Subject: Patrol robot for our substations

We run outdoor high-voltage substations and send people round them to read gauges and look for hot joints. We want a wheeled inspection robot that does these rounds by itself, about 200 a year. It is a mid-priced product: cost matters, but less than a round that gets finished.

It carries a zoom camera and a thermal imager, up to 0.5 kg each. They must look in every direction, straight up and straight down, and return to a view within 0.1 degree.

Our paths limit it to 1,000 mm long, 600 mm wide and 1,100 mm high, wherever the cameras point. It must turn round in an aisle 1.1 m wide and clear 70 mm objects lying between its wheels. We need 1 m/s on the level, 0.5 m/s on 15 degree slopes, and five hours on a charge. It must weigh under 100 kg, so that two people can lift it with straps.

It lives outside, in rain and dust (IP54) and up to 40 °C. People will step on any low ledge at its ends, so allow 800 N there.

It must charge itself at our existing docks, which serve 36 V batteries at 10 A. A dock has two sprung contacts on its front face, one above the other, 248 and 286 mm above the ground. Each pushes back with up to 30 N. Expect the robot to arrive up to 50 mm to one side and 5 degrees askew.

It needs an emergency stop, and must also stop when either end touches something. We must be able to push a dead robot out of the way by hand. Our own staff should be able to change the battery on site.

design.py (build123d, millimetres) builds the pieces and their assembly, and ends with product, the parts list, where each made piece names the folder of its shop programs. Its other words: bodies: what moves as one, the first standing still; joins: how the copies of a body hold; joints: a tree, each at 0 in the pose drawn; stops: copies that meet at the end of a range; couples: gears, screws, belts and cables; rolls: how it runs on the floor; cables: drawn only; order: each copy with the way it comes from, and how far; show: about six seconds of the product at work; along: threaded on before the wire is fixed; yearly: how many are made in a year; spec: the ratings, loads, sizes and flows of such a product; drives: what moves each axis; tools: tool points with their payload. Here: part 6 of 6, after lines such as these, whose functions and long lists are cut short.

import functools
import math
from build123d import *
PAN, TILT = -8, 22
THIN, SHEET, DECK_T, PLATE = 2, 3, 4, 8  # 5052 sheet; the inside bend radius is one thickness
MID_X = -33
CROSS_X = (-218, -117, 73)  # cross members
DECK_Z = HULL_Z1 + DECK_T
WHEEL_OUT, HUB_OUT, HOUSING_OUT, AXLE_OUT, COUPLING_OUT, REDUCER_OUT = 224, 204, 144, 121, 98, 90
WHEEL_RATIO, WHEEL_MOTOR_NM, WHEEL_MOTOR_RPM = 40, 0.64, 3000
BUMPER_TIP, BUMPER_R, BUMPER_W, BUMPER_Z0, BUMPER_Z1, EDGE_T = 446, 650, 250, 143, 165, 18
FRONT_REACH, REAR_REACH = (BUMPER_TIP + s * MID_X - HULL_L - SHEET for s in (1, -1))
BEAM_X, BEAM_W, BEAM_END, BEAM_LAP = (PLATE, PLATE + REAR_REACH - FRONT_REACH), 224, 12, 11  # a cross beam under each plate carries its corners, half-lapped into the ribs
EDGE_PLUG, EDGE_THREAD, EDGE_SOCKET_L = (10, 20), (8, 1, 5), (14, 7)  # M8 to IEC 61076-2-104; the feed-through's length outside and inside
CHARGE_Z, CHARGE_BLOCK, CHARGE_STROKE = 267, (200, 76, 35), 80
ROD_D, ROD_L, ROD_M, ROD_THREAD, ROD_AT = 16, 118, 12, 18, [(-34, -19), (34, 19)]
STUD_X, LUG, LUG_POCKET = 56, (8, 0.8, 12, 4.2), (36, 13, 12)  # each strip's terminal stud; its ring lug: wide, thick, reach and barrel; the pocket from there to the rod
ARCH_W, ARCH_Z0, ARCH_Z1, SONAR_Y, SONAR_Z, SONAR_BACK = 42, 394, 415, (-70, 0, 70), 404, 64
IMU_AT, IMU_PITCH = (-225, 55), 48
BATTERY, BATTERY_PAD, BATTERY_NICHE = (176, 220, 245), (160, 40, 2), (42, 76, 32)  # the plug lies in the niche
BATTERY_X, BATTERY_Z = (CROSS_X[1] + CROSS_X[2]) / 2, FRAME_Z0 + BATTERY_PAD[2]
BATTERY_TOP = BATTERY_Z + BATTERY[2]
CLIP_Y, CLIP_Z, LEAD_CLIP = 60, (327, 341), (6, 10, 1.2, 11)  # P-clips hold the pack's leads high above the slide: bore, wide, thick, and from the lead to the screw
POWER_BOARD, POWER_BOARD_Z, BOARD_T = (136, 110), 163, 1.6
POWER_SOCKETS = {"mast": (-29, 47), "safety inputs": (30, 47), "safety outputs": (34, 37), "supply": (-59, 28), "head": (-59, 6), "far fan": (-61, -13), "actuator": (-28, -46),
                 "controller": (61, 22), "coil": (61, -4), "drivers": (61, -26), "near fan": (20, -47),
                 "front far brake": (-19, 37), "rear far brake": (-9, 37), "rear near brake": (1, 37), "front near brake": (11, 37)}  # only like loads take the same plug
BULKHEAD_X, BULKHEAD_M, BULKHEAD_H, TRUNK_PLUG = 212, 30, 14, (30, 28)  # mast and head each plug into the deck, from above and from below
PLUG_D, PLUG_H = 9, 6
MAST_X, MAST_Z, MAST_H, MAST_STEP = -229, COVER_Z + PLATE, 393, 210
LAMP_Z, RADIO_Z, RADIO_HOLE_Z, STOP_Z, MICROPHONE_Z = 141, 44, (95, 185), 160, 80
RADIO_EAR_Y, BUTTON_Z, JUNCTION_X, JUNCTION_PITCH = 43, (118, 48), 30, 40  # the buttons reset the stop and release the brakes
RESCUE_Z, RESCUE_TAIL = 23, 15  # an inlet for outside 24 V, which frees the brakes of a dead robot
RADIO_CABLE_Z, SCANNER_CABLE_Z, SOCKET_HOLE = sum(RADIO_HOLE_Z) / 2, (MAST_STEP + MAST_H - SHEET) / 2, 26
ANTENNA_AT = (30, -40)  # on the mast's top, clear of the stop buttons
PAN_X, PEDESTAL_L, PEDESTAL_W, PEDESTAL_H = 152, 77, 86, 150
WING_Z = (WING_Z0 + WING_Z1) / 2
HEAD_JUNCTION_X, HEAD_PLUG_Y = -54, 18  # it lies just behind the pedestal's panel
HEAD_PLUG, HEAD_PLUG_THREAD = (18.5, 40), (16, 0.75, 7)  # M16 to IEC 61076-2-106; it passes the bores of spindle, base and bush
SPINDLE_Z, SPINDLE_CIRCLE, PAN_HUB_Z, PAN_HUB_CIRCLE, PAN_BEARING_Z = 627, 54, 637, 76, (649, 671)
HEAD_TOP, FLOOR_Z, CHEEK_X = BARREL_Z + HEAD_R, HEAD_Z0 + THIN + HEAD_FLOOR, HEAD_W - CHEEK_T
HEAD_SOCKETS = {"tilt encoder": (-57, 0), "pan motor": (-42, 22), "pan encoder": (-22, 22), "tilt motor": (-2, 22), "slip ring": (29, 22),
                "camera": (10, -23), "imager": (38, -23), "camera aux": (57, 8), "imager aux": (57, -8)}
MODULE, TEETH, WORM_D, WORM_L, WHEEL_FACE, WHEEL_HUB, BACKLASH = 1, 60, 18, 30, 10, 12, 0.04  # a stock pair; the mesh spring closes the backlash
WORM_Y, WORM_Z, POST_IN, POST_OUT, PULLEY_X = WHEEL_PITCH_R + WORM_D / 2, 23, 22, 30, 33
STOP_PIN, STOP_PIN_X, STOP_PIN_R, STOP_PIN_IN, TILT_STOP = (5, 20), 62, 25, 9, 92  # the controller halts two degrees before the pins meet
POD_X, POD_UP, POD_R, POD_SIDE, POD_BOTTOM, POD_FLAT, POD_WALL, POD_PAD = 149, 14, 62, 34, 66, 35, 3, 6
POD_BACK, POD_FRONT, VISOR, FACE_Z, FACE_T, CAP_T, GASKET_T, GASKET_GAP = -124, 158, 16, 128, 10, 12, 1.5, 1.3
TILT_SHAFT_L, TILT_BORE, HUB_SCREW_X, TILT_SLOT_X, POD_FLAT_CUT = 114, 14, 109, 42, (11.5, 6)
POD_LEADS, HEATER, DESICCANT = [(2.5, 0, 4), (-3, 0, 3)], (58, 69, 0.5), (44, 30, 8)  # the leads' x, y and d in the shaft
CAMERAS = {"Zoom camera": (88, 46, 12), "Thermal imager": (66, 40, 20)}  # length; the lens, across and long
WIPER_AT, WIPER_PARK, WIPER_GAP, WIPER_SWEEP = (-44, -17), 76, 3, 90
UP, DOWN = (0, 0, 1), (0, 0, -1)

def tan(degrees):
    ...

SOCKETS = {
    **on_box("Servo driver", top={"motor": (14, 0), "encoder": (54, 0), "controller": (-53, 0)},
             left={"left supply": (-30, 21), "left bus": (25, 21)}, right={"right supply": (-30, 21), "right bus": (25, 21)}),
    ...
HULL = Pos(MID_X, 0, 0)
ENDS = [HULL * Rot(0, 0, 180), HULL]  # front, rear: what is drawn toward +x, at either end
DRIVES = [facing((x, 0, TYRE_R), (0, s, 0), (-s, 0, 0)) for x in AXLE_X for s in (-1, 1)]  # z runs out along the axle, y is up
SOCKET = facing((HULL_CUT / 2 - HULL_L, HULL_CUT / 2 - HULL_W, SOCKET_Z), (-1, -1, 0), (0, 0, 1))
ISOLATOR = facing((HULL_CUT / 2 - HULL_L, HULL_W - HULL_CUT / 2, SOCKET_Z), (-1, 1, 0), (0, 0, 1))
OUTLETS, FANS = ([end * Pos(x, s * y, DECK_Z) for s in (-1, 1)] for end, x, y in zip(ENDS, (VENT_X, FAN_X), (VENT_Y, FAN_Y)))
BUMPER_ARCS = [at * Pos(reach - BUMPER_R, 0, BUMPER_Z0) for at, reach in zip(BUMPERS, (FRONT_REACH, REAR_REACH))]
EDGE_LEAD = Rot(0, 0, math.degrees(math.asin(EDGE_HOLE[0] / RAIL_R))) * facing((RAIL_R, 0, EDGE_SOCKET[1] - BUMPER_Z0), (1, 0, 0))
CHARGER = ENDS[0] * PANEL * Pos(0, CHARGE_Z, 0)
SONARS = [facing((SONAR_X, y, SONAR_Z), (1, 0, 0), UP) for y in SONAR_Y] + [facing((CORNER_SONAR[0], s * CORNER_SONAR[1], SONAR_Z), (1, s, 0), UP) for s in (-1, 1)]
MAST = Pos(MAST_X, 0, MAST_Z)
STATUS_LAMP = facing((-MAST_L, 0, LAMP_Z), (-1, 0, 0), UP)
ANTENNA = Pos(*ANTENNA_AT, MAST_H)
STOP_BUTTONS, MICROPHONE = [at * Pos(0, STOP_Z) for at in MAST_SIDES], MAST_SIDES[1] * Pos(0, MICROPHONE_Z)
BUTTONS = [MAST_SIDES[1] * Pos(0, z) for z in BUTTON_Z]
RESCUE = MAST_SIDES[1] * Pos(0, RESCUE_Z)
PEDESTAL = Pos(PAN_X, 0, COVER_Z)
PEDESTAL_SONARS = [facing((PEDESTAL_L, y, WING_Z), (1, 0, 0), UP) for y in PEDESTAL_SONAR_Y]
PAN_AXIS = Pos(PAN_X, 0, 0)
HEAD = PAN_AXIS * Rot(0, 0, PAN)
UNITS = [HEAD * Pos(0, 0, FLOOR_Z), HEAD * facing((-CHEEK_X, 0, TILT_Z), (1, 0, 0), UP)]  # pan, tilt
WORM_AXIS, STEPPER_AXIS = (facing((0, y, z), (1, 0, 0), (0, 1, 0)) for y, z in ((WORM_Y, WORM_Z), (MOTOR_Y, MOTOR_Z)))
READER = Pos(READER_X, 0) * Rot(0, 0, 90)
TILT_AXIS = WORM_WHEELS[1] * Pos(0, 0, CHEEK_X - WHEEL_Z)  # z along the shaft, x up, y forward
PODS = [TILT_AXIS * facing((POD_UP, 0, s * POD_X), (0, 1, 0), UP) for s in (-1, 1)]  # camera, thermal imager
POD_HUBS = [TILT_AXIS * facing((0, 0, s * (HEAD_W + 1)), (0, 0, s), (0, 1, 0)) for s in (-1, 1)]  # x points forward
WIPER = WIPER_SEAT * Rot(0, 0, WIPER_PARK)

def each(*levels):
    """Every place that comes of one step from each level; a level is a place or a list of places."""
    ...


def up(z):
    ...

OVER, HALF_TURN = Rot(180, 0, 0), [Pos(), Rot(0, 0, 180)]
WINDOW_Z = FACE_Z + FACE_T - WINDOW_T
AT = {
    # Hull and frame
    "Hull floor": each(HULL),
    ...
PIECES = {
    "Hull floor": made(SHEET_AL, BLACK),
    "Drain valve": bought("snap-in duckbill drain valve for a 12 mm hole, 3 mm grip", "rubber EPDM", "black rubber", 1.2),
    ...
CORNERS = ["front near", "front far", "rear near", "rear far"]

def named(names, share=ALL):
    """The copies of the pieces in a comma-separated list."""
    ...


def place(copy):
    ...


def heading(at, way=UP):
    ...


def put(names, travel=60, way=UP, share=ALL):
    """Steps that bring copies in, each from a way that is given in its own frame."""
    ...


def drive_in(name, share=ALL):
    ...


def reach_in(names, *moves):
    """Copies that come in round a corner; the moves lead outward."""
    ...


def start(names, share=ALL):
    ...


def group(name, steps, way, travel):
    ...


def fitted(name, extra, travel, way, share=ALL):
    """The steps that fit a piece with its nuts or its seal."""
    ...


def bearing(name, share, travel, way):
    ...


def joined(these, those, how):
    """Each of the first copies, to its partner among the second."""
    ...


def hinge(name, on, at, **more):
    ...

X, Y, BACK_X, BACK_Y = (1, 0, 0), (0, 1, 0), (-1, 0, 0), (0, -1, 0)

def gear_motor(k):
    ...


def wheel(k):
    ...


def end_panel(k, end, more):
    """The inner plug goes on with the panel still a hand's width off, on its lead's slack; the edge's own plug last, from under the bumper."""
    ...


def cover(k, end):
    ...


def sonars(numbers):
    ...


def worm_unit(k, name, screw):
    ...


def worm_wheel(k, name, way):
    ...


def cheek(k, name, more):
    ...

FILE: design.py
def pod(k, name, camera, on_face, on_tube):
    one = (k, 2)
    hub = fitted("Pod hub", "Spigot ring", 30, UP, one) + put("Bore ring", 25, DOWN, one)
    tube = start(f"{name} tube") + group(f"{name} hub", hub, heading(POD_HUBS[k], DOWN), 35) + drive_in("Pod hub screw", one) + on_tube
    shelf = start("Camera shelf", one) + put(camera, 20, Y) + drive_in("Camera screw", one)
    face = start(f"{name} face") + put("Face cord", 8, DOWN, one) + on_face + put("Window heater", 12, DOWN, one) + group(f"{name} shelf", shelf, heading(PODS[k], DOWN), 60) + drive_in("Shelf screw", one)
    return [*put("Pod key", 8, UP, one), *group(f"{name} pod", tube, heading(POD_HUBS[k]), 40), *drive_in("Pod set screw", one), *group(f"{name} face", face, heading(PODS[k]), 160), *put("Face washer", 5, UP, one), *drive_in("Face screw", one),
            *put("Pod gasket", 10, DOWN, one), *group(f"{name} cap", fitted("Pod cap", "Desiccant", 12, UP, one), heading(PODS[k], DOWN), 20), *drive_in("Cap screw", one)]


POWER_STEPS = start("Cross member", (0, 3)) + put("Power post", 12) + put("Power board", 20) + drive_in("Power board screw") + put("Contactor, Main fuse", 20) + drive_in("Switchgear screw")
TRAY_STEPS = fitted("Tray", "Tray nut", 5, UP) + put("Safety relay, Motion controller, Network switch, Converter", 20) + drive_in("Module screw")
BAY_STEPS = [
    *start("Cross member", (1, 3)), {"put": named("Battery rail"), "from": list(X), "travel": 20}, *put("Cross member", 20, X, (2, 3)), *drive_in("Battery rail screw"),
    *put("Rubber mount", 12), *group("tray", TRAY_STEPS, X, 20), *drive_in("Tray screw")]
FRAME_STEPS = [
    *group("near wall", start("Near side plate") + gear_motor(0) + gear_motor(2), BACK_Y, 200), *group("power wall", POWER_STEPS, Y, 330), *group("battery bay", BAY_STEPS, Y, 330),
    *group("far wall", start("Far side plate") + gear_motor(1) + gear_motor(3), Y, 200), *drive_in("Frame screw"),
    *group("computer plate", fitted("Computer plate", "Computer nut", 5, UP), X, 20), *drive_in("Computer plate screw"), *put("Lead clip", 15), *drive_in("Lead clip screw")]  # the leads are laid in the open frame
GUIDE_STEPS = [
    *fitted("Charge guide", "Rod gasket", 5, UP), {"put": named("Actuator, Actuator rod"), "from": heading(CHARGER, DOWN), "travel": 40}, *drive_in("Actuator screw"),
    *put("Strip socket", 20), *drive_in("Strip socket screw")]
STRIP_STEPS = [start("Charge strip", one) + drive_in("Strip stud", one) + put("Strip lug", 12, UP, one) + put("Strip nut", 10, UP, one) for one in ((0, 2), (1, 2))]
BLOCK_STEPS = [
    *start("Charge block"), *put("Guide rod", 20, DOWN), *put("Rod bung", 32), *group("lower strip", STRIP_STEPS[0], heading(CHARGER), 20), *group("upper strip", STRIP_STEPS[1], heading(CHARGER), 20), *drive_in("Strip screw")]
CHARGER_STEPS = [
    *group("charge guide", GUIDE_STEPS, heading(CHARGER, DOWN), 20), *drive_in("Guide screw"), *group("charge block", BLOCK_STEPS, heading(CHARGER), 125),
    *put("Block washer", 25), *drive_in("Block screw"), *put("Rod clip", 10, DOWN), *put("Slide guard", 20, DOWN), *drive_in("Guard screw")]
DECK_STEPS = [
    *start("Deck"), *put("Coaming", 20, UP, (0, 2)), *put("Coaming", 20, UP, (1, 2)), *put("Deck seal", 10, DOWN), *put("Bulkhead", 20), *put("Bulkhead nut", 15, DOWN),
    *put("Fan, Fan rotor, Air outlet", 20), *drive_in("Vent screw"), *put("Pillar, Pedestal pillar", 20), *put("Pillar washer", 5, UP, (0, 2)), *drive_in("Pillar screw"), *put("Lid rail, Cover rail", 20), *drive_in("Rail screw"),
    *[step for k in (0, 1) for step in group(f"sonar rail {k + 1}", start("Sonar rail", (k, 2)) + sonars(range(5 * k, 5 * k + 5)), UP, 100)],
    *put("Baffle, Fan baffle", 100), *drive_in("Foot screw"), *put("Inertial unit", 100), *drive_in("Inertial unit screw"),
    *cover(0, "Front"), *cover(1, "Rear"), *drive_in("Cover screw"), *drive_in("Handle rail screw")]
MAST_STEPS = [
    *start("Mast base"), *group("front channel", fitted("Front channel", "Front channel nut", 5, UP), BACK_X, 40), *group("rear channel", fitted("Rear channel", "Rear channel nut", 5, UP), X, 40),
    *group("mast step", fitted("Mast step", "Step nut", 5, UP), UP, 200), *reach_in("Mast junction", (0, 0, 2), (-JUNCTION_X, 0, 0), (0, 120, 0)), *drive_in("Junction screw"),
    *put("Mast foot", 20, DOWN), *drive_in("Mast base screw"), *put("Foot grommet", 22, DOWN),
    *put("Radio", 20, X), *drive_in("Radio screw"), *put("Lamp body, Lamp dome", 35), *put("Lamp nut", 25, DOWN), *put("Antenna, Antenna whip", 16), *reach_in("Antenna nut", (0, 0, -210), (-ANTENNA_AT[0], 0, 0), (0, -120, 0)), *put("Scanner bracket", 20, BACK_X), *drive_in("Bracket screw"),
    *put("Scanner back, Scanner case, Scanner hood, Scanner window", 60, BACK_X), *drive_in("Scanner screw"),
    *group("near mast side", start("Near mast side") + put("Stop body, Stop head", 50, UP, (0, 2)) + put("Stop nut", 45, DOWN, (0, 2)), BACK_Y, 60),
    *group("far mast side", start("Far mast side") + put("Stop body, Stop head", 50, UP, (1, 2)) + put("Stop nut", 45, DOWN, (1, 2)) + put("Microphone", 30) + put("Microphone nut", 25, DOWN)
           + put("Push button", 30) + put("Button nut", 28, DOWN) + put("Rescue socket", 20) + put("Rescue nut", 17, DOWN), Y, 60), *drive_in("Mast screw")]
PEDESTAL_STEPS = start("Pedestal floor") + put("Pedestal core", 30) + put("Wing", 20, Y) + put("Pedestal back", 20, X) + put("Pedestal frame", 20, BACK_X) + sonars(range(10, 14))
JUNCTION_STEPS = reach_in("Pedestal junction", (0, 0, 20), (-60, 0, 0)) + drive_in("Pedestal junction screw")
PAN_HUB_STEPS = start("Pan hub") + bearing("Pan", (1, 2), 50, DOWN) + put("Pan spacer, Pan inner spacer", 40, DOWN) + bearing("Pan", (0, 2), 25, DOWN) + put("Pan clip", 15, DOWN) + put("Pan seal", 12, DOWN)
TILT_STEPS = fitted("Tilt shaft", "Tilt pin, Shaft bung", 12, UP) + worm_wheel(1, "tilt", DOWN) + put("Wheel clip", 55, DOWN) + cheek(0, "Drive", []) + worm_unit(1, "tilt", "Tilt unit screw")
ARM_STEPS = start("Wiper hub") + put("Wiper arm", 10) + drive_in("Arm screw") + put("Wiper blade", 10, DOWN)
SERVO_STEPS = fitted("Wiper motor, Wiper shaft", "Servo ring", 15, UP)
WIPER_STEPS = put("Camera window", 10) + group("wiper servo", SERVO_STEPS, heading(PODS[0], DOWN), 25) + drive_in("Servo screw") + group("wiper", ARM_STEPS, heading(PODS[0]), 12) + drive_in("Wiper screw")
HEAD_STEPS = [
    *fitted("Pan base", "Base cover, Base dowel", 12, UP), *put("Base bush", 12, DOWN), *drive_in("Base cover screw"), *put("Pan spindle", 30), *drive_in("Spindle screw"), *group("pan hub", PAN_HUB_STEPS, UP, 80), *put("Slotted nut", 35),
    *put("Head floor", 45), *drive_in("Pan hub screw"), *put("Cheek dowel", 12), *worm_wheel(0, "pan", UP), *put("Slip ring, Slip ring rotor", 30), *drive_in("Slip ring screw"), *worm_unit(0, "pan", "Unit screw"),
    *put("Head post", 10), *put("Head board", 30), *drive_in("Head board screw"),
    {"group": "tilt frame", "steps": TILT_STEPS}, {"put": ["@tilt frame"], "path": [heading(HEAD, (-10, 0, 0)), [0, 0, 150]]}, *cheek(1, "Plain", put("Cheek pin", 12)), *drive_in("Cheek screw"),
    *group("rear shell", start("Head shell", (0, 2)) + put("Ridge seal", 12, BACK_Y), heading(HEAD, Y), 130),
    *put("Head shell", 130, Y, (1, 2)), *drive_in("Shell screw"), *put("Key plug", 8),
    *pod(0, "Camera", "Zoom camera", WIPER_STEPS, reach_in("Lamp gland", heading(PODS[0], (0, -30, 0)), heading(PODS[0], (0, 0, -140))) + put("Spot lamp, Spot lens", 20, Y) + drive_in("Spot screw")),
    *pod(1, "Thermal", "Thermal imager", put("Window ring", 10) + put("Thermal window", 15, DOWN), [])]
TURRET_STEPS = [
    *PEDESTAL_STEPS, *JUNCTION_STEPS, *group("head", HEAD_STEPS, UP, 30), *[step for k in range(4) for step in put("Base nut", 20, Y if k % 2 else BACK_Y, (k, 4))], *drive_in("Base screw")]
TOP_STEPS = [
    *DECK_STEPS, *put("Upper plug", 15), *group("turret", TURRET_STEPS, UP, 30), *put("Pillar washer", 5, UP, (1, 2)), *drive_in("Pedestal bolt"),
    *reach_in("Head plug", (0, 0, 12), (-60, 0, 0)),  # one came down the spindle on the slip ring's tail, the other up through the pedestal's floor on the trunk
    *put("Pedestal panel", 20, BACK_X), *drive_in("Pedestal screw")]
ORDER = [  # both doorways stay open until every plug is home
    *start("Hull floor"), *put("Near hull side", 100, BACK_Y), *put("Far hull side", 100, Y), *put("Door frame", 20, DOWN), *put("Door seal, Battery pad", 10), *put("Drain valve", 15, DOWN),
    *group("frame", FRAME_STEPS, UP, 280), *put("Frame shim", 270, Y), *[step for k in range(4) for step in wheel(k)], *put("Charging socket, Isolator", 35), *put("Socket nut", 27, DOWN),
    *group("deck", TOP_STEPS, UP, 30), *put("Deck washer", 90), *put("Deck screw", 100), *group("mast", MAST_STEPS, UP, 30), *drive_in("Mast foot screw"),
    *[{"put": [copy], "path": [[0, 0, -20], heading(end, (150, 0, 0))]} for copy, end in zip(named("Lower plug"), ENDS)], *put("Computer", 70), *drive_in("Computer screw"),
    *end_panel(0, "Front", CHARGER_STEPS), *end_panel(1, "Rear", []),
    *reach_in("Battery", (0, 0, 310), (0, -420, 0)), *put("Battery strap", 70), *put("Battery screw", 80), *put("Strap screw", 80), *reach_in("Fan filter", (-22.5, 0, 0), (0, 0, 35), (-60, 0, 0)),
    {"group": "lid", "steps": fitted("Lid", "Lid seal", 10, DOWN)}, {"put": ["@lid"], "path": [[0, 0, 32], [-4.5, 0, 0], [0, 0, 20], [0, -420, 0]]}, *put("Knob", 15)]

WHEEL_PIECES = "Reducer shaft, Coupling, Coupling screw, Axle, Axle inner ring, Axle clip, Coupling key, Hub key, Wheel hub, Hub washer, Hub screw, Rim, Tyre, Valve, Valve seal, Valve nut, Wheel bolt"
HEAD_PIECES = ("Pan hub, Pan outer ring, Pan spacer, Pan clip, Pan seal, Slip ring rotor, Worm bracket, Unit screw, Tilt unit screw, Worm outer ring, Belt, Stepper, Stepper screw, Encoder reader, Reader screw, Head floor, "
               "Spring stud, Mesh spring, Spring seat, Spring seat screw, Mesh stop, Mesh stop nut, Cheek dowel, Cheek pin, "
               "Key plug, Pan hub screw, Head post, Head board, Head board screw, Drive cheek, Plain cheek, Cheek screw, Cheek seal, Ridge seal, Head shell, Shell screw, Tilt outer ring, Tilt seal")
POD_PIECES = ("Tilt shaft, Tilt inner ring, Pod hub, Spigot ring, Bore ring, Face cord, Pod hub screw, Pod set screw, Camera tube, Thermal tube, Camera face, Thermal face, Face screw, Camera window, Window ring, Thermal window, Camera shelf, Shelf screw, "
              "Zoom camera, Thermal imager, Camera screw, Pod gasket, Pod cap, Cap screw, Spot lamp, Spot lens, Spot screw, Wiper motor, Servo ring, Servo screw, Pod key, Wheel clip, Tilt pin, Shaft bung, Face washer, Window heater, Desiccant, Lamp gland")
AXES = ("pan", "tilt")
WHEEL_NM, WHEEL_SPEED = round(0.88 * WHEEL_RATIO * WHEEL_MOTOR_NM - 0.5), 6 * WHEEL_MOTOR_RPM // WHEEL_RATIO  # after the reducer's losses


# ==== Cables; none of them shows
def lead(d, finish, *corners):
    """A cable along straight runs, with a bend of 3.3 diameters at each corner. A corner is a point of the chassis, or a body and a point."""
    bodies, points = zip(*[corner if isinstance(corner[0], str) else ("chassis", Vector(corner)) for corner in corners])
    ways = [(b - a).normalized() for a, b in zip(points, points[1:])]
    through = [(bodies[0], points[0], ways[0])]
    for body, point, before, after in zip(bodies[1:], points[1:], ways, ways[1:]):
        back = 3.3 * d * tan(before.get_angle(after) / 2)
        through += [(body, point - before * back, before), (body, point + after * back, after)] if back > 0.01 else [(body, point, after)] * (body == "charger")
    return {"d": d, "finish": finish, "through": [[body, list(point), list(way)] for body, point, way in [*through, (bodies[-1], points[-1], ways[-1])]]}


def on(body, frame, *points):
    return [(body, (frame * Pos(*point)).position) for point in points]


def plug(name, socket, run=0, copy=0, body="chassis"):
    """A cable's end on a bought unit, and its first corner, that far straight out."""
    return on(body, AT[name][copy] * SOCKETS[name][socket], (0, 0, PLUG_H), *[(0, 0, PLUG_H + run)] * (run > 0))


def from_board(socket, x):
    """A plug of the power board, and the first corner of its cable."""
    at = AT["Power board"][0] * Pos(*POWER_SOCKETS[socket], BOARD_T)
    return on("chassis", at, (0, 0, 0), (0, 0, at.position.X - x))


def from_head_board(socket, high):
    return on("pan", AT["Head board"][0] * Pos(*HEAD_SOCKETS[socket], BOARD_T), (0, 0, 0), (0, 0, high))


def trunk(name, copy, x=0, y=0, z=None):
    """A cable's end in a plug of the deck, and its first corner, at the height z."""
    end = (AT[name][copy] * up(TRUNK_PLUG[1])).position + (x, y, 0)
    return [tuple(end), *[(end.X, end.Y, z)] * (z is not None)]


def from_head_plug(copy, z):
    """The same, in a plug of the pedestal's junction."""
    end = (AT["Head plug"][copy] * up(HEAD_PLUG[1])).position
    return [tuple(end), (end.X, end.Y, z)]


def lane(side, level, *stations):
    """Points of the cable way beside the battery, which passes the cross members' windows."""
    return [(x, side * LANE, LEVELS[level]) for x in stations]


def riser(side, level, x):
    """Out of the cable way, and up to the tray's plugs."""
    return [(at, side * (LANE + 9), z) for at, z in ((60, LEVELS[level]), (x, LEVELS[level]), (x, 326))]


def in_mast(*points):
    return on("chassis", MAST, *points)


def sonar_loop(at, side):
    """Up from the elbow plug on a sonar's back."""
    return on("chassis", at, (0, 2 * side, -25.5), (24, 2 * side, -25.5))


def motor_lead(k, d, finish, part, run):
    """A loop from the back of a gear motor round to its driver."""
    first, last = plug(f"Wheel {part}", "driver", run, k), plug("Servo driver", part, 22, k)
    return lead(d, finish, *first, (first[1][1].X, last[1][1].Y, last[1][1].Z), *last[::-1])


def from_pack(y, side, z):
    """From the pack's plug, between the front motors and through a clip on the cross member."""
    return [(PLUG_X, y, PLUG_Z), (-130, y, PLUG_Z), (-175, y, z), (CLIP_X, y, z), (CLIP_X, side * (CLIP_Y + 26), z)]


def strip_lead(k, finish):
    """From a strip's lug down its rod, and round an upright loop to its socket; the loop rolls forward by half the stroke."""
    (x, y), apex = ROD_AT[k], -ROD_L - 16
    barrel = on("charger", AT["Strip lug"][k], (LUG[2], 0, LUG[3] / 2), (STUD_X - abs(x), 0, LUG[3] / 2))
    return lead(3, finish, *barrel, *on("charger", CHARGER, (x, y, -ROD_L)), *on("chassis", CHARGER, (x, y, apex), (x, -y, apex)), *plug("Strip socket", "strip", 0, k))


def from_panel(k):
    """The plug inside an end panel, and the first corner of its lead."""
    return on("chassis", AT["Panel plug"][k], (0, 0, EDGE_PLUG[1]), (0, 0, EDGE_PLUG[1] + 10))


def to_pod(s, socket, core, y):
    """From the head board, in a slack loop, into the tilt shaft and along it to a pod's middle."""
    x, z = POD_LEADS[core][0], TILT_SLOT_X + 4 * s
    return [*from_head_board(socket, 90), *on("pan", HEAD, (z, y, 826 - 14 * core)), *on("tilt", TILT_AXIS, (x, 36, z), (x, 0, z), (x, 0, s * POD_X))]


RED, BLACK_LEAD, GREY, ORANGE, NETWORK, BUS, SAFETY = "red rubber", "black rubber", "grey rubber", "orange rubber", "blue rubber", "purple rubber", "yellow rubber"
NEAR, FAR, LANE, LEVELS = -1, 1, 121, (234, 245, 254, 262, 270, 278, 298, 306, 316)
PLUG_X, PLUG_Z = BATTERY_X - BATTERY[0] / 2 + 6, BATTERY_TOP - BATTERY_NICHE[2] + 12
CLIP_X = CROSS_X[0] - PLATE / 2 - LEAD_CLIP[0] / 2 - LEAD_CLIP[2]
FORE, AFT = ("right", "left"), ("left", "right")  # a driver's sockets toward each end, on the near side and on the far
SONAR_RINGS = [each(end, [SONARS[k] for k in (3, 0, 1, 2, 4)]) for end in ENDS]

# Each lead has as many cores as its job needs, and is drawn as one sheath; the battery's and the charging strips' leads are single cores.
# Battery rail, 36 V: plus runs from the pack's own 50 A fuse through the isolator to the fuse block, minus to the block's bar; 6 mm2. The block feeds the contactor through 40 A and the converter through 10 A.
# Drive rail, 36 V: from the contactor back to the block, and through a 15 A fuse each to the four servo drivers, 5.6 A each and 12 A peak; 2.5 mm2. Each driver feeds its motor and reads its encoder.
# Charging, 44 V 10 A: the socket and the strips each have a charge port of the pack, with its own fuse and diode, so that neither the pack nor the other port makes them live.
# CAN links the motion controller, the drivers and the pack, which reports its charge, its temperature, and the voltage and current at each port.
# Control rail, 24 V 10 A: from the converter to the power board's fuses: controller, computer and switch 3 A; scanner 2 A; lamp, fans and charging actuator 3 A; stop circuit 1 A; brakes 2 A; cameras 3 A; head drives 3 A.
# Commands: four of the motion controller's outputs work the power board's status lamp, its two actuator relays and its brake relay; four of its inputs read the stop, the brakes and both edges.
# Stop: the safety relay reads the two contacts of both buttons, wired in series, with test pulses, and stays off until the reset button is pressed while the contactor's mirror contact is shut. Its five contact pairs cut
# (1) the coils of the contactor and of the board's relays, (2) and (3) the two channels of the drivers' safe torque off, (4) the brakes' 24 V, and (5) the head's drives: pan, tilt and wiper.
# Each of the first three stops the wheels alone. They come back in a lead of their own, with a ground between each two; neither it nor the drivers' lead and bus leads has a core that stays live.
# Safety edges: each has its own lead to the safety relay, which measures its 8k2 end resistor. A touch, a crushed lead and a broken or unplugged one all stop the robot as the button does.
# Brakes, 24 V 0.3 A each: their leads go straight to the power board, and both poles are switched: plus by the safety relay, minus by the brake relay. While the release button is held, its two contacts
# bridge both, with the drives still dead. It is fed through diodes from ahead of the safety relay, or, when the pack is flat or off, from outside 24 V at the rescue socket, fused 2 A.
# Head: the cameras' rail, 1.1 A, and the drives' rail, 1.4 A, each have two slip-ring ways of 2 A a pole; RS-485 and two Ethernet links take the other ten. The head board runs the steppers, 1.2 A each,
# reads the absolute encoder of each axis, switches lamp and demisters, and gives the wiper servo its supply and its signal to run.
# Sensors: sonars and inertial unit share powered RS-485 lines to the computer, which also takes the microphone, the scanner and the radio (power over Ethernet).
# Cooling: two fans, 24 V 3 W each from the power board, blow 50 m3/h in under the rear cover and out under the front one; 150 W warm that air by 9 K.
SUPPLY_CABLES = [
    lead(6, RED, *from_pack(18, FAR, CLIP_Z[1]), *on("chassis", HULL * ISOLATOR, (6, 0, -55), (6, 0, -30))),
    lead(6, RED, *on("chassis", HULL * ISOLATOR, (-6, 0, -30), (-6, 0, -55)), *plug("Main fuse", "plus", 22)[::-1]),
    lead(6, BLACK_LEAD, *from_pack(9, FAR, CLIP_Z[0]), (-300, 88, CLIP_Z[0]), (-300, 88, 262), (-296, 125, 236), *plug("Main fuse", "minus", 34)[::-1]),
    lead(6, RED, *plug("Main fuse", "to contactor", 40), *plug("Contactor", "in", 28)[::-1]),
    lead(6, RED, *plug("Contactor", "out", 28), *plug("Main fuse", "from contactor", 40)[::-1]),
    lead(6, RED, *from_pack(-18, NEAR, CLIP_Z[1]), *on("chassis", HULL * SOCKET, (0, 0, -55), (0, 0, -30))),
    strip_lead(0, BLACK_LEAD),
    strip_lead(1, RED),
    *[lead(3, colour, *plug("Strip socket", "pack", 12, k), (-308, s * 71, 348), (-270, s * 71, 348), (-270, s * 48, 348), (-305, s * 48, 335), (-305, s * 26, 335), (-232, s * 26, 318), (-195, s * 2, 318),
           (-140, s * 2, PLUG_Z), (PLUG_X, s * 2, PLUG_Z)) for k, (colour, s) in enumerate(((BLACK_LEAD, FAR), (RED, NEAR)))],  # their slack, over the guard, lets the panel come off far enough to unplug them
    lead(5, RED, *plug("Main fuse", "converter", LEVELS[2] - 196), *lane(FAR, 2, -214, 30), *riser(FAR, 2, 117), *plug("Converter", "in", 24)[::-1]),
    lead(5, RED, *from_board("supply", -256), (-256, 59, 225), (-256, 96, LEVELS[3]), *lane(FAR, 3, -214, 30), *riser(FAR, 3, 103), *plug("Converter", "out", 24)[::-1]),
]
CONTROL_CABLES = [
    lead(6, SAFETY, *from_board("safety inputs", -256), (-256, -66, 222), (-256, -105, LEVELS[2]), *lane(NEAR, 2, -226, 111), *plug("Safety relay", "inputs", LANE - 62)[::-1]),
    lead(5, SAFETY, *from_board("safety outputs", -266), (-266, -62, 228), (-266, -106, LEVELS[1]), *lane(NEAR, 1, -236, 101.5), *plug("Safety relay", "outputs", LANE - 62)[::-1]),
    lead(3, SAFETY, *from_board("coil", -244), (-270, -74, 175), (-270, -74, 222), *plug("Contactor", "coil", 26)[::-1]),
    lead(5, GREY, *from_board("controller", -282), (-282, -100, LEVELS[3]), *lane(NEAR, 3, -240, 30), *riser(NEAR, 3, 117), *plug("Motion controller", "board", 24)[::-1]),
    lead(4, SAFETY, *from_board("drivers", -290), (-290, -61, 200), (-290, -100, 234), (-200, -100, 234), *plug("Servo driver", "controller", 23, 0)[::-1]),
    lead(4, GREY, *from_board("actuator", -267), (-267, 11, 170), *plug("Actuator", "supply", 30)[::-1]),
    *[lead(3, SAFETY, *on("chassis", arc * EDGE_LEAD, (0, 0, 0), (0, 0, -18)), *on("chassis", at, (0, 0, EDGE_PLUG[1] + 10 + beam), (0, 0, EDGE_PLUG[1])))
      for arc, at, beam in zip(BUMPER_ARCS, AT["Edge plug"], BEAM_X)],
    lead(3, SAFETY, *from_panel(0), (-309, -74, 195), (-320, 0, 185), (-320, 0, 207), (-309, -96, 207), (-305, -96, LEVELS[4]), *lane(NEAR, 4, -270, 120), (120, -LANE, 170),
         *plug("Safety relay", "front edge", 20)[::-1]),  # each edge's lead has slack for its panel
    lead(3, SAFETY, *from_panel(1), (240, 74, 120), (240, 105, 120), (240, 105, 258), (111, 105, 258), *plug("Safety relay", "rear edge", 43)[::-1]),
    *[lead(3, GREY, *from_board(socket, -246), *way, *lane(s, 6, -236, 100), *on("chassis", at, (0, 0, LEVELS[6] - DECK_Z), (0, 0, 0))) for s, socket, at, way in
      zip((NEAR, FAR), ("near fan", "far fan"), FANS, ([(-246, -74, 150), (-236, -74, 200), (-236, -80, LEVELS[6])], [(-246, 72, 175), (-236, 72, 200), (-236, 80, LEVELS[6])]))],
    lead(5, NETWORK, *plug("Network switch", "computer", 20), (152, 18, 322), (152, 18, 287), (200, 14, 287), *plug("Computer", "switch", 18)[::-1]),
    lead(5, GREY, *plug("Motion controller", "computer", 20), (138, -18, 322), (138, -18, 287), (200, -14, 287), *plug("Computer", "controller", 18)[::-1]),
    lead(4, GREY, *plug("Motion controller", "switch", 30), *plug("Network switch", "supply", 30)[::-1]),
]
DRIVE_CABLES = [
    lead(6, ORANGE, *plug("Main fuse", "front near", 52), (-314, -110, 168), (-290, -136, LEVELS[1]), *plug("Servo driver", f"{FORE[0]} supply", 0, 0)),
    lead(6, ORANGE, *plug("Main fuse", "front far", 20), (-270, 136, LEVELS[1]), *plug("Servo driver", f"{FORE[1]} supply", 0, 1)),
    lead(6, ORANGE, *plug("Main fuse", "rear near", 42), (-304, -LANE + 20, 182), *lane(NEAR, 0, -285, -100), *plug("Servo driver", f"{FORE[0]} supply", 182, 2)[::-1]),
    lead(6, ORANGE, *plug("Main fuse", "rear far", LEVELS[0] - 196), *lane(FAR, 0, -100), *plug("Servo driver", f"{FORE[1]} supply", 182, 3)[::-1]),
    *[motor_lead(k, *kind) for k in range(4) for kind in ((5, ORANGE, "motor", 17), (4, "green rubber", "encoder", 21))],
    *[lead(3, GREY, *from_board(f"front {side} brake", -244), (-244, s * 22, 219), (-238, s * 52, 221), (-228, s * 66, 232), (-228, s * 66, 288), (-228, s * 100, 288), (-200, s * 100, LEVELS[8]), *plug("Wheel brake", "board", 11, k)[::-1])
      for k, (side, s) in enumerate((("near", NEAR), ("far", FAR)))],
    *[lead(3, GREY, *from_board(f"rear {side} brake", -249), (-249, s * 14, 223), (-243, s * 61, 226), (-228, s * 61, 304), (-228, s * 90, LEVELS[8]), *lane(s, 8, -228), *plug("Wheel brake", "board", 32, 2 + k)[::-1])
      for k, (side, s) in enumerate((("near", NEAR), ("far", FAR)))],
    lead(4, BUS, *plug("Motion controller", "bus", 34), (136, -100, 336), (136, -100, 222), *plug("Servo driver", "controller", 23, 2)[::-1]),
    lead(4, BUS, *plug("Servo driver", f"{AFT[0]} bus", 14, 2), (226, -136, 350), (226, 136, 350), *plug("Servo driver", f"{AFT[1]} bus", 14, 3)[::-1]),
    *[lead(4, BUS, *plug("Servo driver", f"{AFT[k]} bus", 0, k), *plug("Servo driver", f"{FORE[k]} bus", 0, 2 + k)) for k in (0, 1)],
    lead(3, BUS, (PLUG_X, -9, PLUG_Z), (-134, -9, PLUG_Z), (-134, -9, 222), (-134, 100, 222), *plug("Servo driver", "controller", 23, 1)[::-1]),
]
MAST_CABLES = [
    lead(7, GREY, *trunk("Upper plug", 0, z=MAST_Z + 110), *plug("Mast junction", "trunk", 76)[::-1]),  # its loop lets the mast rise for a hand to reach the plug
    lead(5, NETWORK, *plug("Scanner back", "data", 24), *in_mast((20, 8, 100)), *plug("Mast junction", "scanner data", 30)[::-1]),
    lead(4, GREY, *plug("Scanner back", "supply", 24), *plug("Mast junction", "scanner supply", 30)[::-1]),
    lead(5, NETWORK, *plug("Radio", "data", 19), *plug("Mast junction", "radio", 30)[::-1]),
    lead(3, BLACK_LEAD, *on("chassis", MAST * ANTENNA, (0, 0, -13)), *in_mast((*ANTENNA_AT, RADIO_CABLE_Z)), *plug("Radio", "antenna", 15)[::-1]),
    lead(3, GREY, *on("chassis", MAST * STATUS_LAMP, (0, 0, -28), (0, 0, -42)), *in_mast((10, -24, 125)), *plug("Mast junction", "lamp", 91)[::-1]),
    lead(4, SAFETY, *on("chassis", MAST * STOP_BUTTONS[1], (0, 5, -47), (0, 5, -62)), *in_mast((0, 13, 195), (30, 30, 195)), *plug("Mast junction", "buttons", 60)[::-1]),
    lead(3, SAFETY, *on("chassis", MAST * STOP_BUTTONS[0], (-6, 0, -47), (-6, 0, -61)), *in_mast((-6, -14, 195), (-6, 14, 195)), *on("chassis", MAST * STOP_BUTTONS[1], (6, 0, -61), (6, 0, -47))),  # its loop lets a side come off
    lead(3, SAFETY, *on("chassis", MAST * STOP_BUTTONS[1], (0, -5, -47), (0, -5, -58)), *on("chassis", MAST * BUTTONS[0], (0, 4, -58), (0, 4, -26))),
    lead(4, SAFETY, *on("chassis", MAST * BUTTONS[1], (-4, 0, -26), (-4, 0, -67)), *plug("Mast junction", "release", 14)[::-1]),
    lead(3, RED, *on("chassis", MAST * RESCUE, (4, 0, -RESCUE_TAIL), (4, 0, -42)), *on("chassis", MAST * BUTTONS[1], (4, 0, -42), (4, 0, -26))),
    lead(3, GREY, *on("chassis", MAST * MICROPHONE, (-2, 0, -24), (-2, 0, -36)), *in_mast((30, 39, MICROPHONE_Z)), *plug("Mast junction", "microphone", 25)[::-1]),
    lead(5, SAFETY, *trunk("Lower plug", 0, -8, 0, 307), (-288, 70, 307), (-294, 70, 224), *from_board("mast", -262)[::-1]),
    lead(4, NETWORK, *trunk("Lower plug", 0, 0, 8, 310), (-245, LANE, 310), *lane(FAR, 7, -214, 257), *plug("Computer", "scanner", 37)[::-1]),
    lead(4, NETWORK, *trunk("Lower plug", 0, 2, -8, 310), (-243, -LANE, 310), *lane(NEAR, 7, -214, 257), *plug("Computer", "radio", 37)[::-1]),
    lead(3, GREY, *trunk("Lower plug", 0, -4, -8, 312), (-252, -LANE, 312), *lane(NEAR, 5, -252, 215), (240, -80, 308), *plug("Computer", "sensors", 39)[::-1]),
]
SENSOR_CABLES = [
    *[lead(3, BLACK_LEAD, *sonar_loop(a, -1), *sonar_loop(b, 1)[::-1]) for ring in SONAR_RINGS for a, b in zip(ring, ring[1:])],
    lead(3, BLACK_LEAD, *sonar_loop(SONAR_RINGS[0][0], 1), (IMU_AT[0], 104, SONAR_Z + 24), *plug("Inertial unit", "in", 34)[::-1]),
    lead(3, BLACK_LEAD, *plug("Inertial unit", "out", 14), (MID_X - BULKHEAD_X, 47, DECK_Z + 42), *plug("Bulkhead", "sonars", 19)[::-1]),
    lead(3, BLACK_LEAD, *sonar_loop(SONAR_RINGS[1][0], 1), (MID_X + BULKHEAD_X, -101, SONAR_Z + 24), (MID_X + BULKHEAD_X, -47, SONAR_Z + 24), *plug("Bulkhead", "sonars", 19, 1)[::-1]),
    *[lead(3, BLACK_LEAD, *on("chassis", PEDESTAL * a, (0, -4, -24), (0, -4, -38)), *on("chassis", PEDESTAL * b, (0, 4, -38), (0, 4, -24))) for a, b in zip(PEDESTAL_SONARS, PEDESTAL_SONARS[1:])],
    lead(3, BLACK_LEAD, *on("chassis", PEDESTAL * PEDESTAL_SONARS[0], (0, 4, -24), (0, 4, -50)), *on("chassis", PEDESTAL, (HEAD_JUNCTION_X, -51, WING_Z)), *plug("Pedestal junction", "sonars", 14)[::-1]),
    lead(3, BLACK_LEAD, *trunk("Lower plug", 1, 8, 0, 300), *plug("Computer", "sonars", 31)[::-1]),
]
SLIP_RING_Z = FLOOR_Z + WORM_Z + WHEEL_FACE / 2

HEAD_CABLES = [
    lead(5, RED, *from_board("head", -280), (-280, 59, 215), (-262, 104, LEVELS[4]), *lane(FAR, 4, -214, 136), (136, 6, LEVELS[4]), *trunk("Lower plug", 1, 3, 6, LEVELS[4])[::-1]),
    *[lead(4, NETWORK, *plug("Network switch", socket, 26), (145, y, 328), (145, y, 298), *trunk("Lower plug", 1, -6, y, 298)[::-1]) for socket, y in (("camera", -6), ("imager", 6))],
    lead(3, BUS, *plug("Motion controller", "head", 36), (155, -13, 338), (155, -13, 306), *trunk("Lower plug", 1, 2, -9, 306)[::-1]),
    lead(8, GREY, *trunk("Upper plug", 1, z=560), (PAN_X, -56, 560), *from_head_plug(0, 560)[::-1]),
    lead(8, GREY, *from_head_plug(1, 565), (PAN_X, 58, 565), (PAN_X, 58, 485), (PAN_X, 0, 485), (PAN_X, 0, SLIP_RING_Z - 26)),  # the slip ring's own tail
    lead(5, GREY, *on("pan", HEAD, (0, 0, SLIP_RING_Z + 11), (0, 0, SLIP_RING_Z + 29)), *from_head_board("slip ring", 47)[::-1]),
    lead(4, GREY, *plug("Stepper", "driver", 15, 0, "pan"), *on("pan", HEAD, (-44, 14, 722)), *from_head_board("pan motor", 28)[::-1]),
    lead(4, GREY, *plug("Stepper", "driver", 14, 1, "pan"), *from_head_board("tilt motor", 18)[::-1]),
    lead(3, BLACK_LEAD, *on("pan", UNITS[0] * READER, (0, 8.5, 12), (0, 20, 12), (-28, 20, 26)), *from_head_board("pan encoder", 16)[::-1]),
    lead(3, BLACK_LEAD, *on("pan", UNITS[1] * READER, (0, 8.5, 8), (0, 19, 8)), *from_head_board("tilt encoder", 22)[::-1]),
]
POD_CABLES = [
    *[lead(4, NETWORK, *to_pod(s, socket, 0, -72), *plug(camera, "board", 0, 0, "tilt")) for s, socket, camera in zip((-1, 1), ("camera", "imager"), CAMERAS)],
    lead(3, GREY, *to_pod(-1, "camera aux", 1, -62)[:-1], *on("tilt", PODS[0], (WIPER_AT[0], WIPER_AT[1], 0), (*WIPER_AT, FACE_Z + FACE_T - 55))),  # lamp and demister loop on from the servo's plug
    lead(3.5, GREY, *on("tilt", PODS[0], (WIPER_AT[0], WIPER_AT[1] + 5, FACE_Z + FACE_T - 55), (WIPER_AT[0], WIPER_AT[1] + 5, 20), (0, 15, 0), (0, POD_R, 0))),
    lead(2, RED, *on("tilt", PODS[0], (WIPER_AT[0] + 5, WIPER_AT[1], FACE_Z + FACE_T - 55), (WIPER_AT[0] + 5, WIPER_AT[1], 70), (-32, 0, 70), (-32, 0, WINDOW_Z - HEATER[2]))),
    lead(3, RED, *to_pod(1, "imager aux", 1, -62)[:-1], *on("tilt", PODS[1], (32, WIPER_AT[1], 0), (32, 0, 60), (32, 0, WINDOW_Z - HEATER[2]))),
]
CABLES = SUPPLY_CABLES + CONTROL_CABLES + DRIVE_CABLES + MAST_CABLES + SENSOR_CABLES + HEAD_CABLES + POD_CABLES

product = {
    "name": "Substation inspection robot",
    "yearly": 200,
    "pieces": {name: entry if "bought" in entry else {"folder": name.lower().replace(" ", "_"), **entry} for name, entry in PIECES.items()},
    "bodies": {
        "chassis": named("Hull floor"),
        **{f"{corner} wheel": named(WHEEL_PIECES, (k, 4)) for k, corner in enumerate(CORNERS)},
        "charger": named("Charge block, Charge strip, Strip screw, Strip stud, Strip lug, Strip nut, Guide rod, Rod bung, Rod clip, Actuator rod, Block washer, Block screw"),
        "pan": named(HEAD_PIECES),
        "tilt": named(POD_PIECES) + named("Worm wheel, Wheel screw, Wheel key, Encoder ring", (1, 2)),
        **{f"{axis} worm": named("Worm, Worm shaft, Worm pin, Worm nut, Worm shim, Worm inner ring, Worm clip, Large pulley, Large pulley screw", (k, 2)) for k, axis in enumerate(AXES)},
        **{f"{axis} rotor": named("Stepper shaft, Small pulley, Small pulley screw", (k, 2)) for k, axis in enumerate(AXES)},
        "wiper": named("Wiper shaft, Wiper hub, Wiper arm, Wiper screw, Arm screw, Wiper blade"),
    },
    "joins": [
        *joined("Near hull side, Far hull side", "Hull floor", "weld"), *joined("Front rib, Rear rib", "Front bumper, Rear bumper", "weld"), *joined("Bumper rail", "Front bumper, Rear bumper", "weld"),
        *joined("Bumper foot", "Front bumper, Rear bumper", "weld"), *joined("Front rib, Rear rib", "Bumper foot", "weld"),
        *joined("Bumper beam", "Front bumper, Rear bumper", "weld"), *joined("Front rib, Rear rib", "Bumper beam", "weld"), *joined("Door frame", "Hull floor", "weld"), *joined("Rod bung", "Guide rod", "press"),
        *joined("Front channel, Rear channel", "Mast base", "weld"), *joined("Front channel, Rear channel", "Mast step", "weld"), *joined("Pedestal floor, Wing, Pedestal back, Pedestal frame", "Pedestal core", "weld"),
        *joined("Wing", "Pedestal back", "weld"), *joined("Wing", "Pedestal frame", "weld"), *joined("Door frame", "Near hull side", "weld"), *joined("Door frame", "Far hull side", "weld"), *joined("Coaming", "Deck", "weld"),
        *joined("Tray nut", "Tray", "press"), *joined("Front channel nut", "Front channel", "press"), *joined("Rear channel nut", "Rear channel", "press"), *joined("Step nut", "Mast step", "press"),
        *joined("Tyre", "Rim", "press"),  # the beads are levered in over the well, and air holds them on their seats
        *joined("Battery pad", "Hull floor", "glue"), *joined("Door seal", "Door frame", "glue"), *joined("Deck seal", "Deck", "glue"), *joined("Lid seal", "Lid", "glue"), *joined("Cheek seal", "Drive cheek, Plain cheek", "glue"), *joined("Ridge seal", "Head shell", "glue"),
        *joined("Spot lens", "Spot lamp", "glue"),  # as the lamp is sold
        *joined("Axle inner ring", "Axle", "press"), *joined("Axle seal", "Bearing housing", "press"), *joined("Pan inner ring", "Pan spindle", "press"), *joined("Pan seal", "Pan hub", "press"),
        *[[f"Worm inner ring-{2 * k}", f"Worm shaft-{k}", "press"] for k in (1, 2)], *joined("Worm pin", "Worm shaft", "press"), *joined("Worm pin", "Worm", "press"),
        *joined("Base dowel, Base bush", "Pan base", "press"), *joined("Cheek dowel", "Head floor", "press"), *joined("Cheek pin", "Plain cheek", "press"), *joined("Tilt pin, Shaft bung", "Tilt shaft", "press"),
        *joined("Worm outer ring", "Worm bracket", "press"), *joined("Tilt outer ring", "Drive cheek, Plain cheek", "press"), *joined("Tilt seal", "Drive cheek, Plain cheek", "press"),
        *joined("Fan filter", "Fan", "snap"), *joined("Encoder ring", "Worm wheel", "glue"), *joined("Window heater", "Camera window, Window ring", "glue"), *joined("Desiccant", "Pod cap", "glue"),
        *joined("Camera window, Window ring", "Camera face, Thermal face", "glue"), *joined("Thermal window", "Window ring", "glue"), *joined("Wiper blade", "Wiper arm", "glue"),
    ],
    "joints": [
        *[hinge(f"{corner} wheel", "chassis", at * up(WHEEL_OUT), axis=list(BACK_Y)) for corner, at in zip(CORNERS, DRIVES)],
        {"name": "charger", "type": "slide", "on": "chassis", "moves": "charger", "at": list(CHARGER.position), "axis": heading(CHARGER), "range": [0, CHARGE_STROKE]},
        hinge("pan", "chassis", PAN_AXIS * up(PAN_HUB_Z)),
        hinge("tilt", "pan", TILT_AXIS * OVER, range=[-TILT_STOP - TILT, TILT_STOP - TILT]),
        *[hinge(f"{axis} worm", "pan", unit * WORM_AXIS) for axis, unit in zip(AXES, UNITS)],
        *[hinge(f"{axis} rotor", "pan", unit * STEPPER_AXIS) for axis, unit in zip(AXES, UNITS)],
        hinge("wiper", "tilt", PODS[0] * WIPER, range=[-WIPER_SWEEP, 0]),
    ],
    "stops": [{"joint": "charger", "at": 0, "between": ["Charge block-1", "Front panel-1"]}, {"joint": "charger", "at": CHARGE_STROKE, "between": ["Rod clip-1", "Charge guide-1"]},
              *[{"joint": "tilt", "at": s * TILT_STOP - TILT, "between": ["Tilt pin-1", copy]} for s, copy in zip((1, -1), named("Cheek pin"))]],
    "couples": [  # the pan wheel stands still, and its worm walks round it
        *[{"follows": f"{axis} worm", "drive": axis, "ratio": -TEETH, "between": named("Worm, Worm wheel", (k, 2))} for k, axis in enumerate(AXES)],
        *[{"follows": f"{axis} rotor", "drive": f"{axis} worm", "between": named("Small pulley, Large pulley", (k, 2)), "belt": f"Belt-{k + 1}"} for k, axis in enumerate(AXES)],
    ],
    "drives": [  # a stepper gives 0.22 N m at speed, through 120:1 at 39%; the worms lock themselves
        *[{"joint": f"{corner} wheel", "by": named("Reducer, Reducer shaft", (k, 4)), "rated": WHEEL_NM, "peak": 45, "speed": WHEEL_SPEED, "brake": True} for k, corner in enumerate(CORNERS)],
        *[{"joint": axis, "by": named("Stepper, Stepper shaft", (k, 2)), "rated": 6, "peak": 10, "speed": speed} for k, (axis, speed) in enumerate(zip(AXES, (35, 12)))],
        {"joint": "wiper", "by": named("Wiper motor, Wiper shaft"), "rated": 0.3, "peak": 0.6, "speed": 120},
        {"joint": "charger", "by": named("Actuator, Actuator rod"), "rated": 100, "peak": 150, "speed": 10},
    ],
    "tools": [{"on": copy, "at": list((pod * up(FACE_Z + FACE_T)).position), "payload_kg": 0.5} for copy, pod in zip(named("Camera face, Thermal face"), PODS)],
    "rolls": {"along": [-1, 0, 0], "wheels": [[f"{corner} wheel", f"Tyre-{k + 1}"] for k, corner in enumerate(CORNERS)]},
    "cables": CABLES,
    "order": ORDER,
    "show": [
        {"move": {"roll": 600, "pan": -82, "tilt": -TILT}, "seconds": 2},
        {"move": {"pan": 40, "tilt": 45}, "seconds": 1.5},
        {"light": True, "move": {"wiper": -WIPER_SWEEP}, "seconds": 0.7},
        {"move": {"wiper": 0, "pan": 100, "tilt": -50}, "seconds": 1.3},
        {"move": {"roll": 0, "pan": 0, "tilt": 0, "charger": CHARGE_STROKE}, "seconds": 2},
    ],
    "spec": {
        "size": [2 * BUMPER_TIP, 2 * BUMPER_W, None], "volts": 36, "run_hours": 5, "hot": {copy: 40 for copy in named("Window heater")},
        "grams": 88000,
        "loads": [{"on": copy, "newtons": 250, "way": list(UP)} for copy in named("Handle")]  # two people lift it, with a strap through each bow
        + [{"on": copy, "newtons": 800, "way": list(DOWN), "at": list((place(copy) * Pos(x, y, BUMPER_Z1)).position)} for copy, x, y in
           (("Rear bumper-1", REAR_REACH - 50, 0), ("Rear bumper-1", REAR_REACH - 72, 215), ("Front bumper-1", FRONT_REACH - 72, 215))],  # a foot on a bumper's middle or corner
    },
}
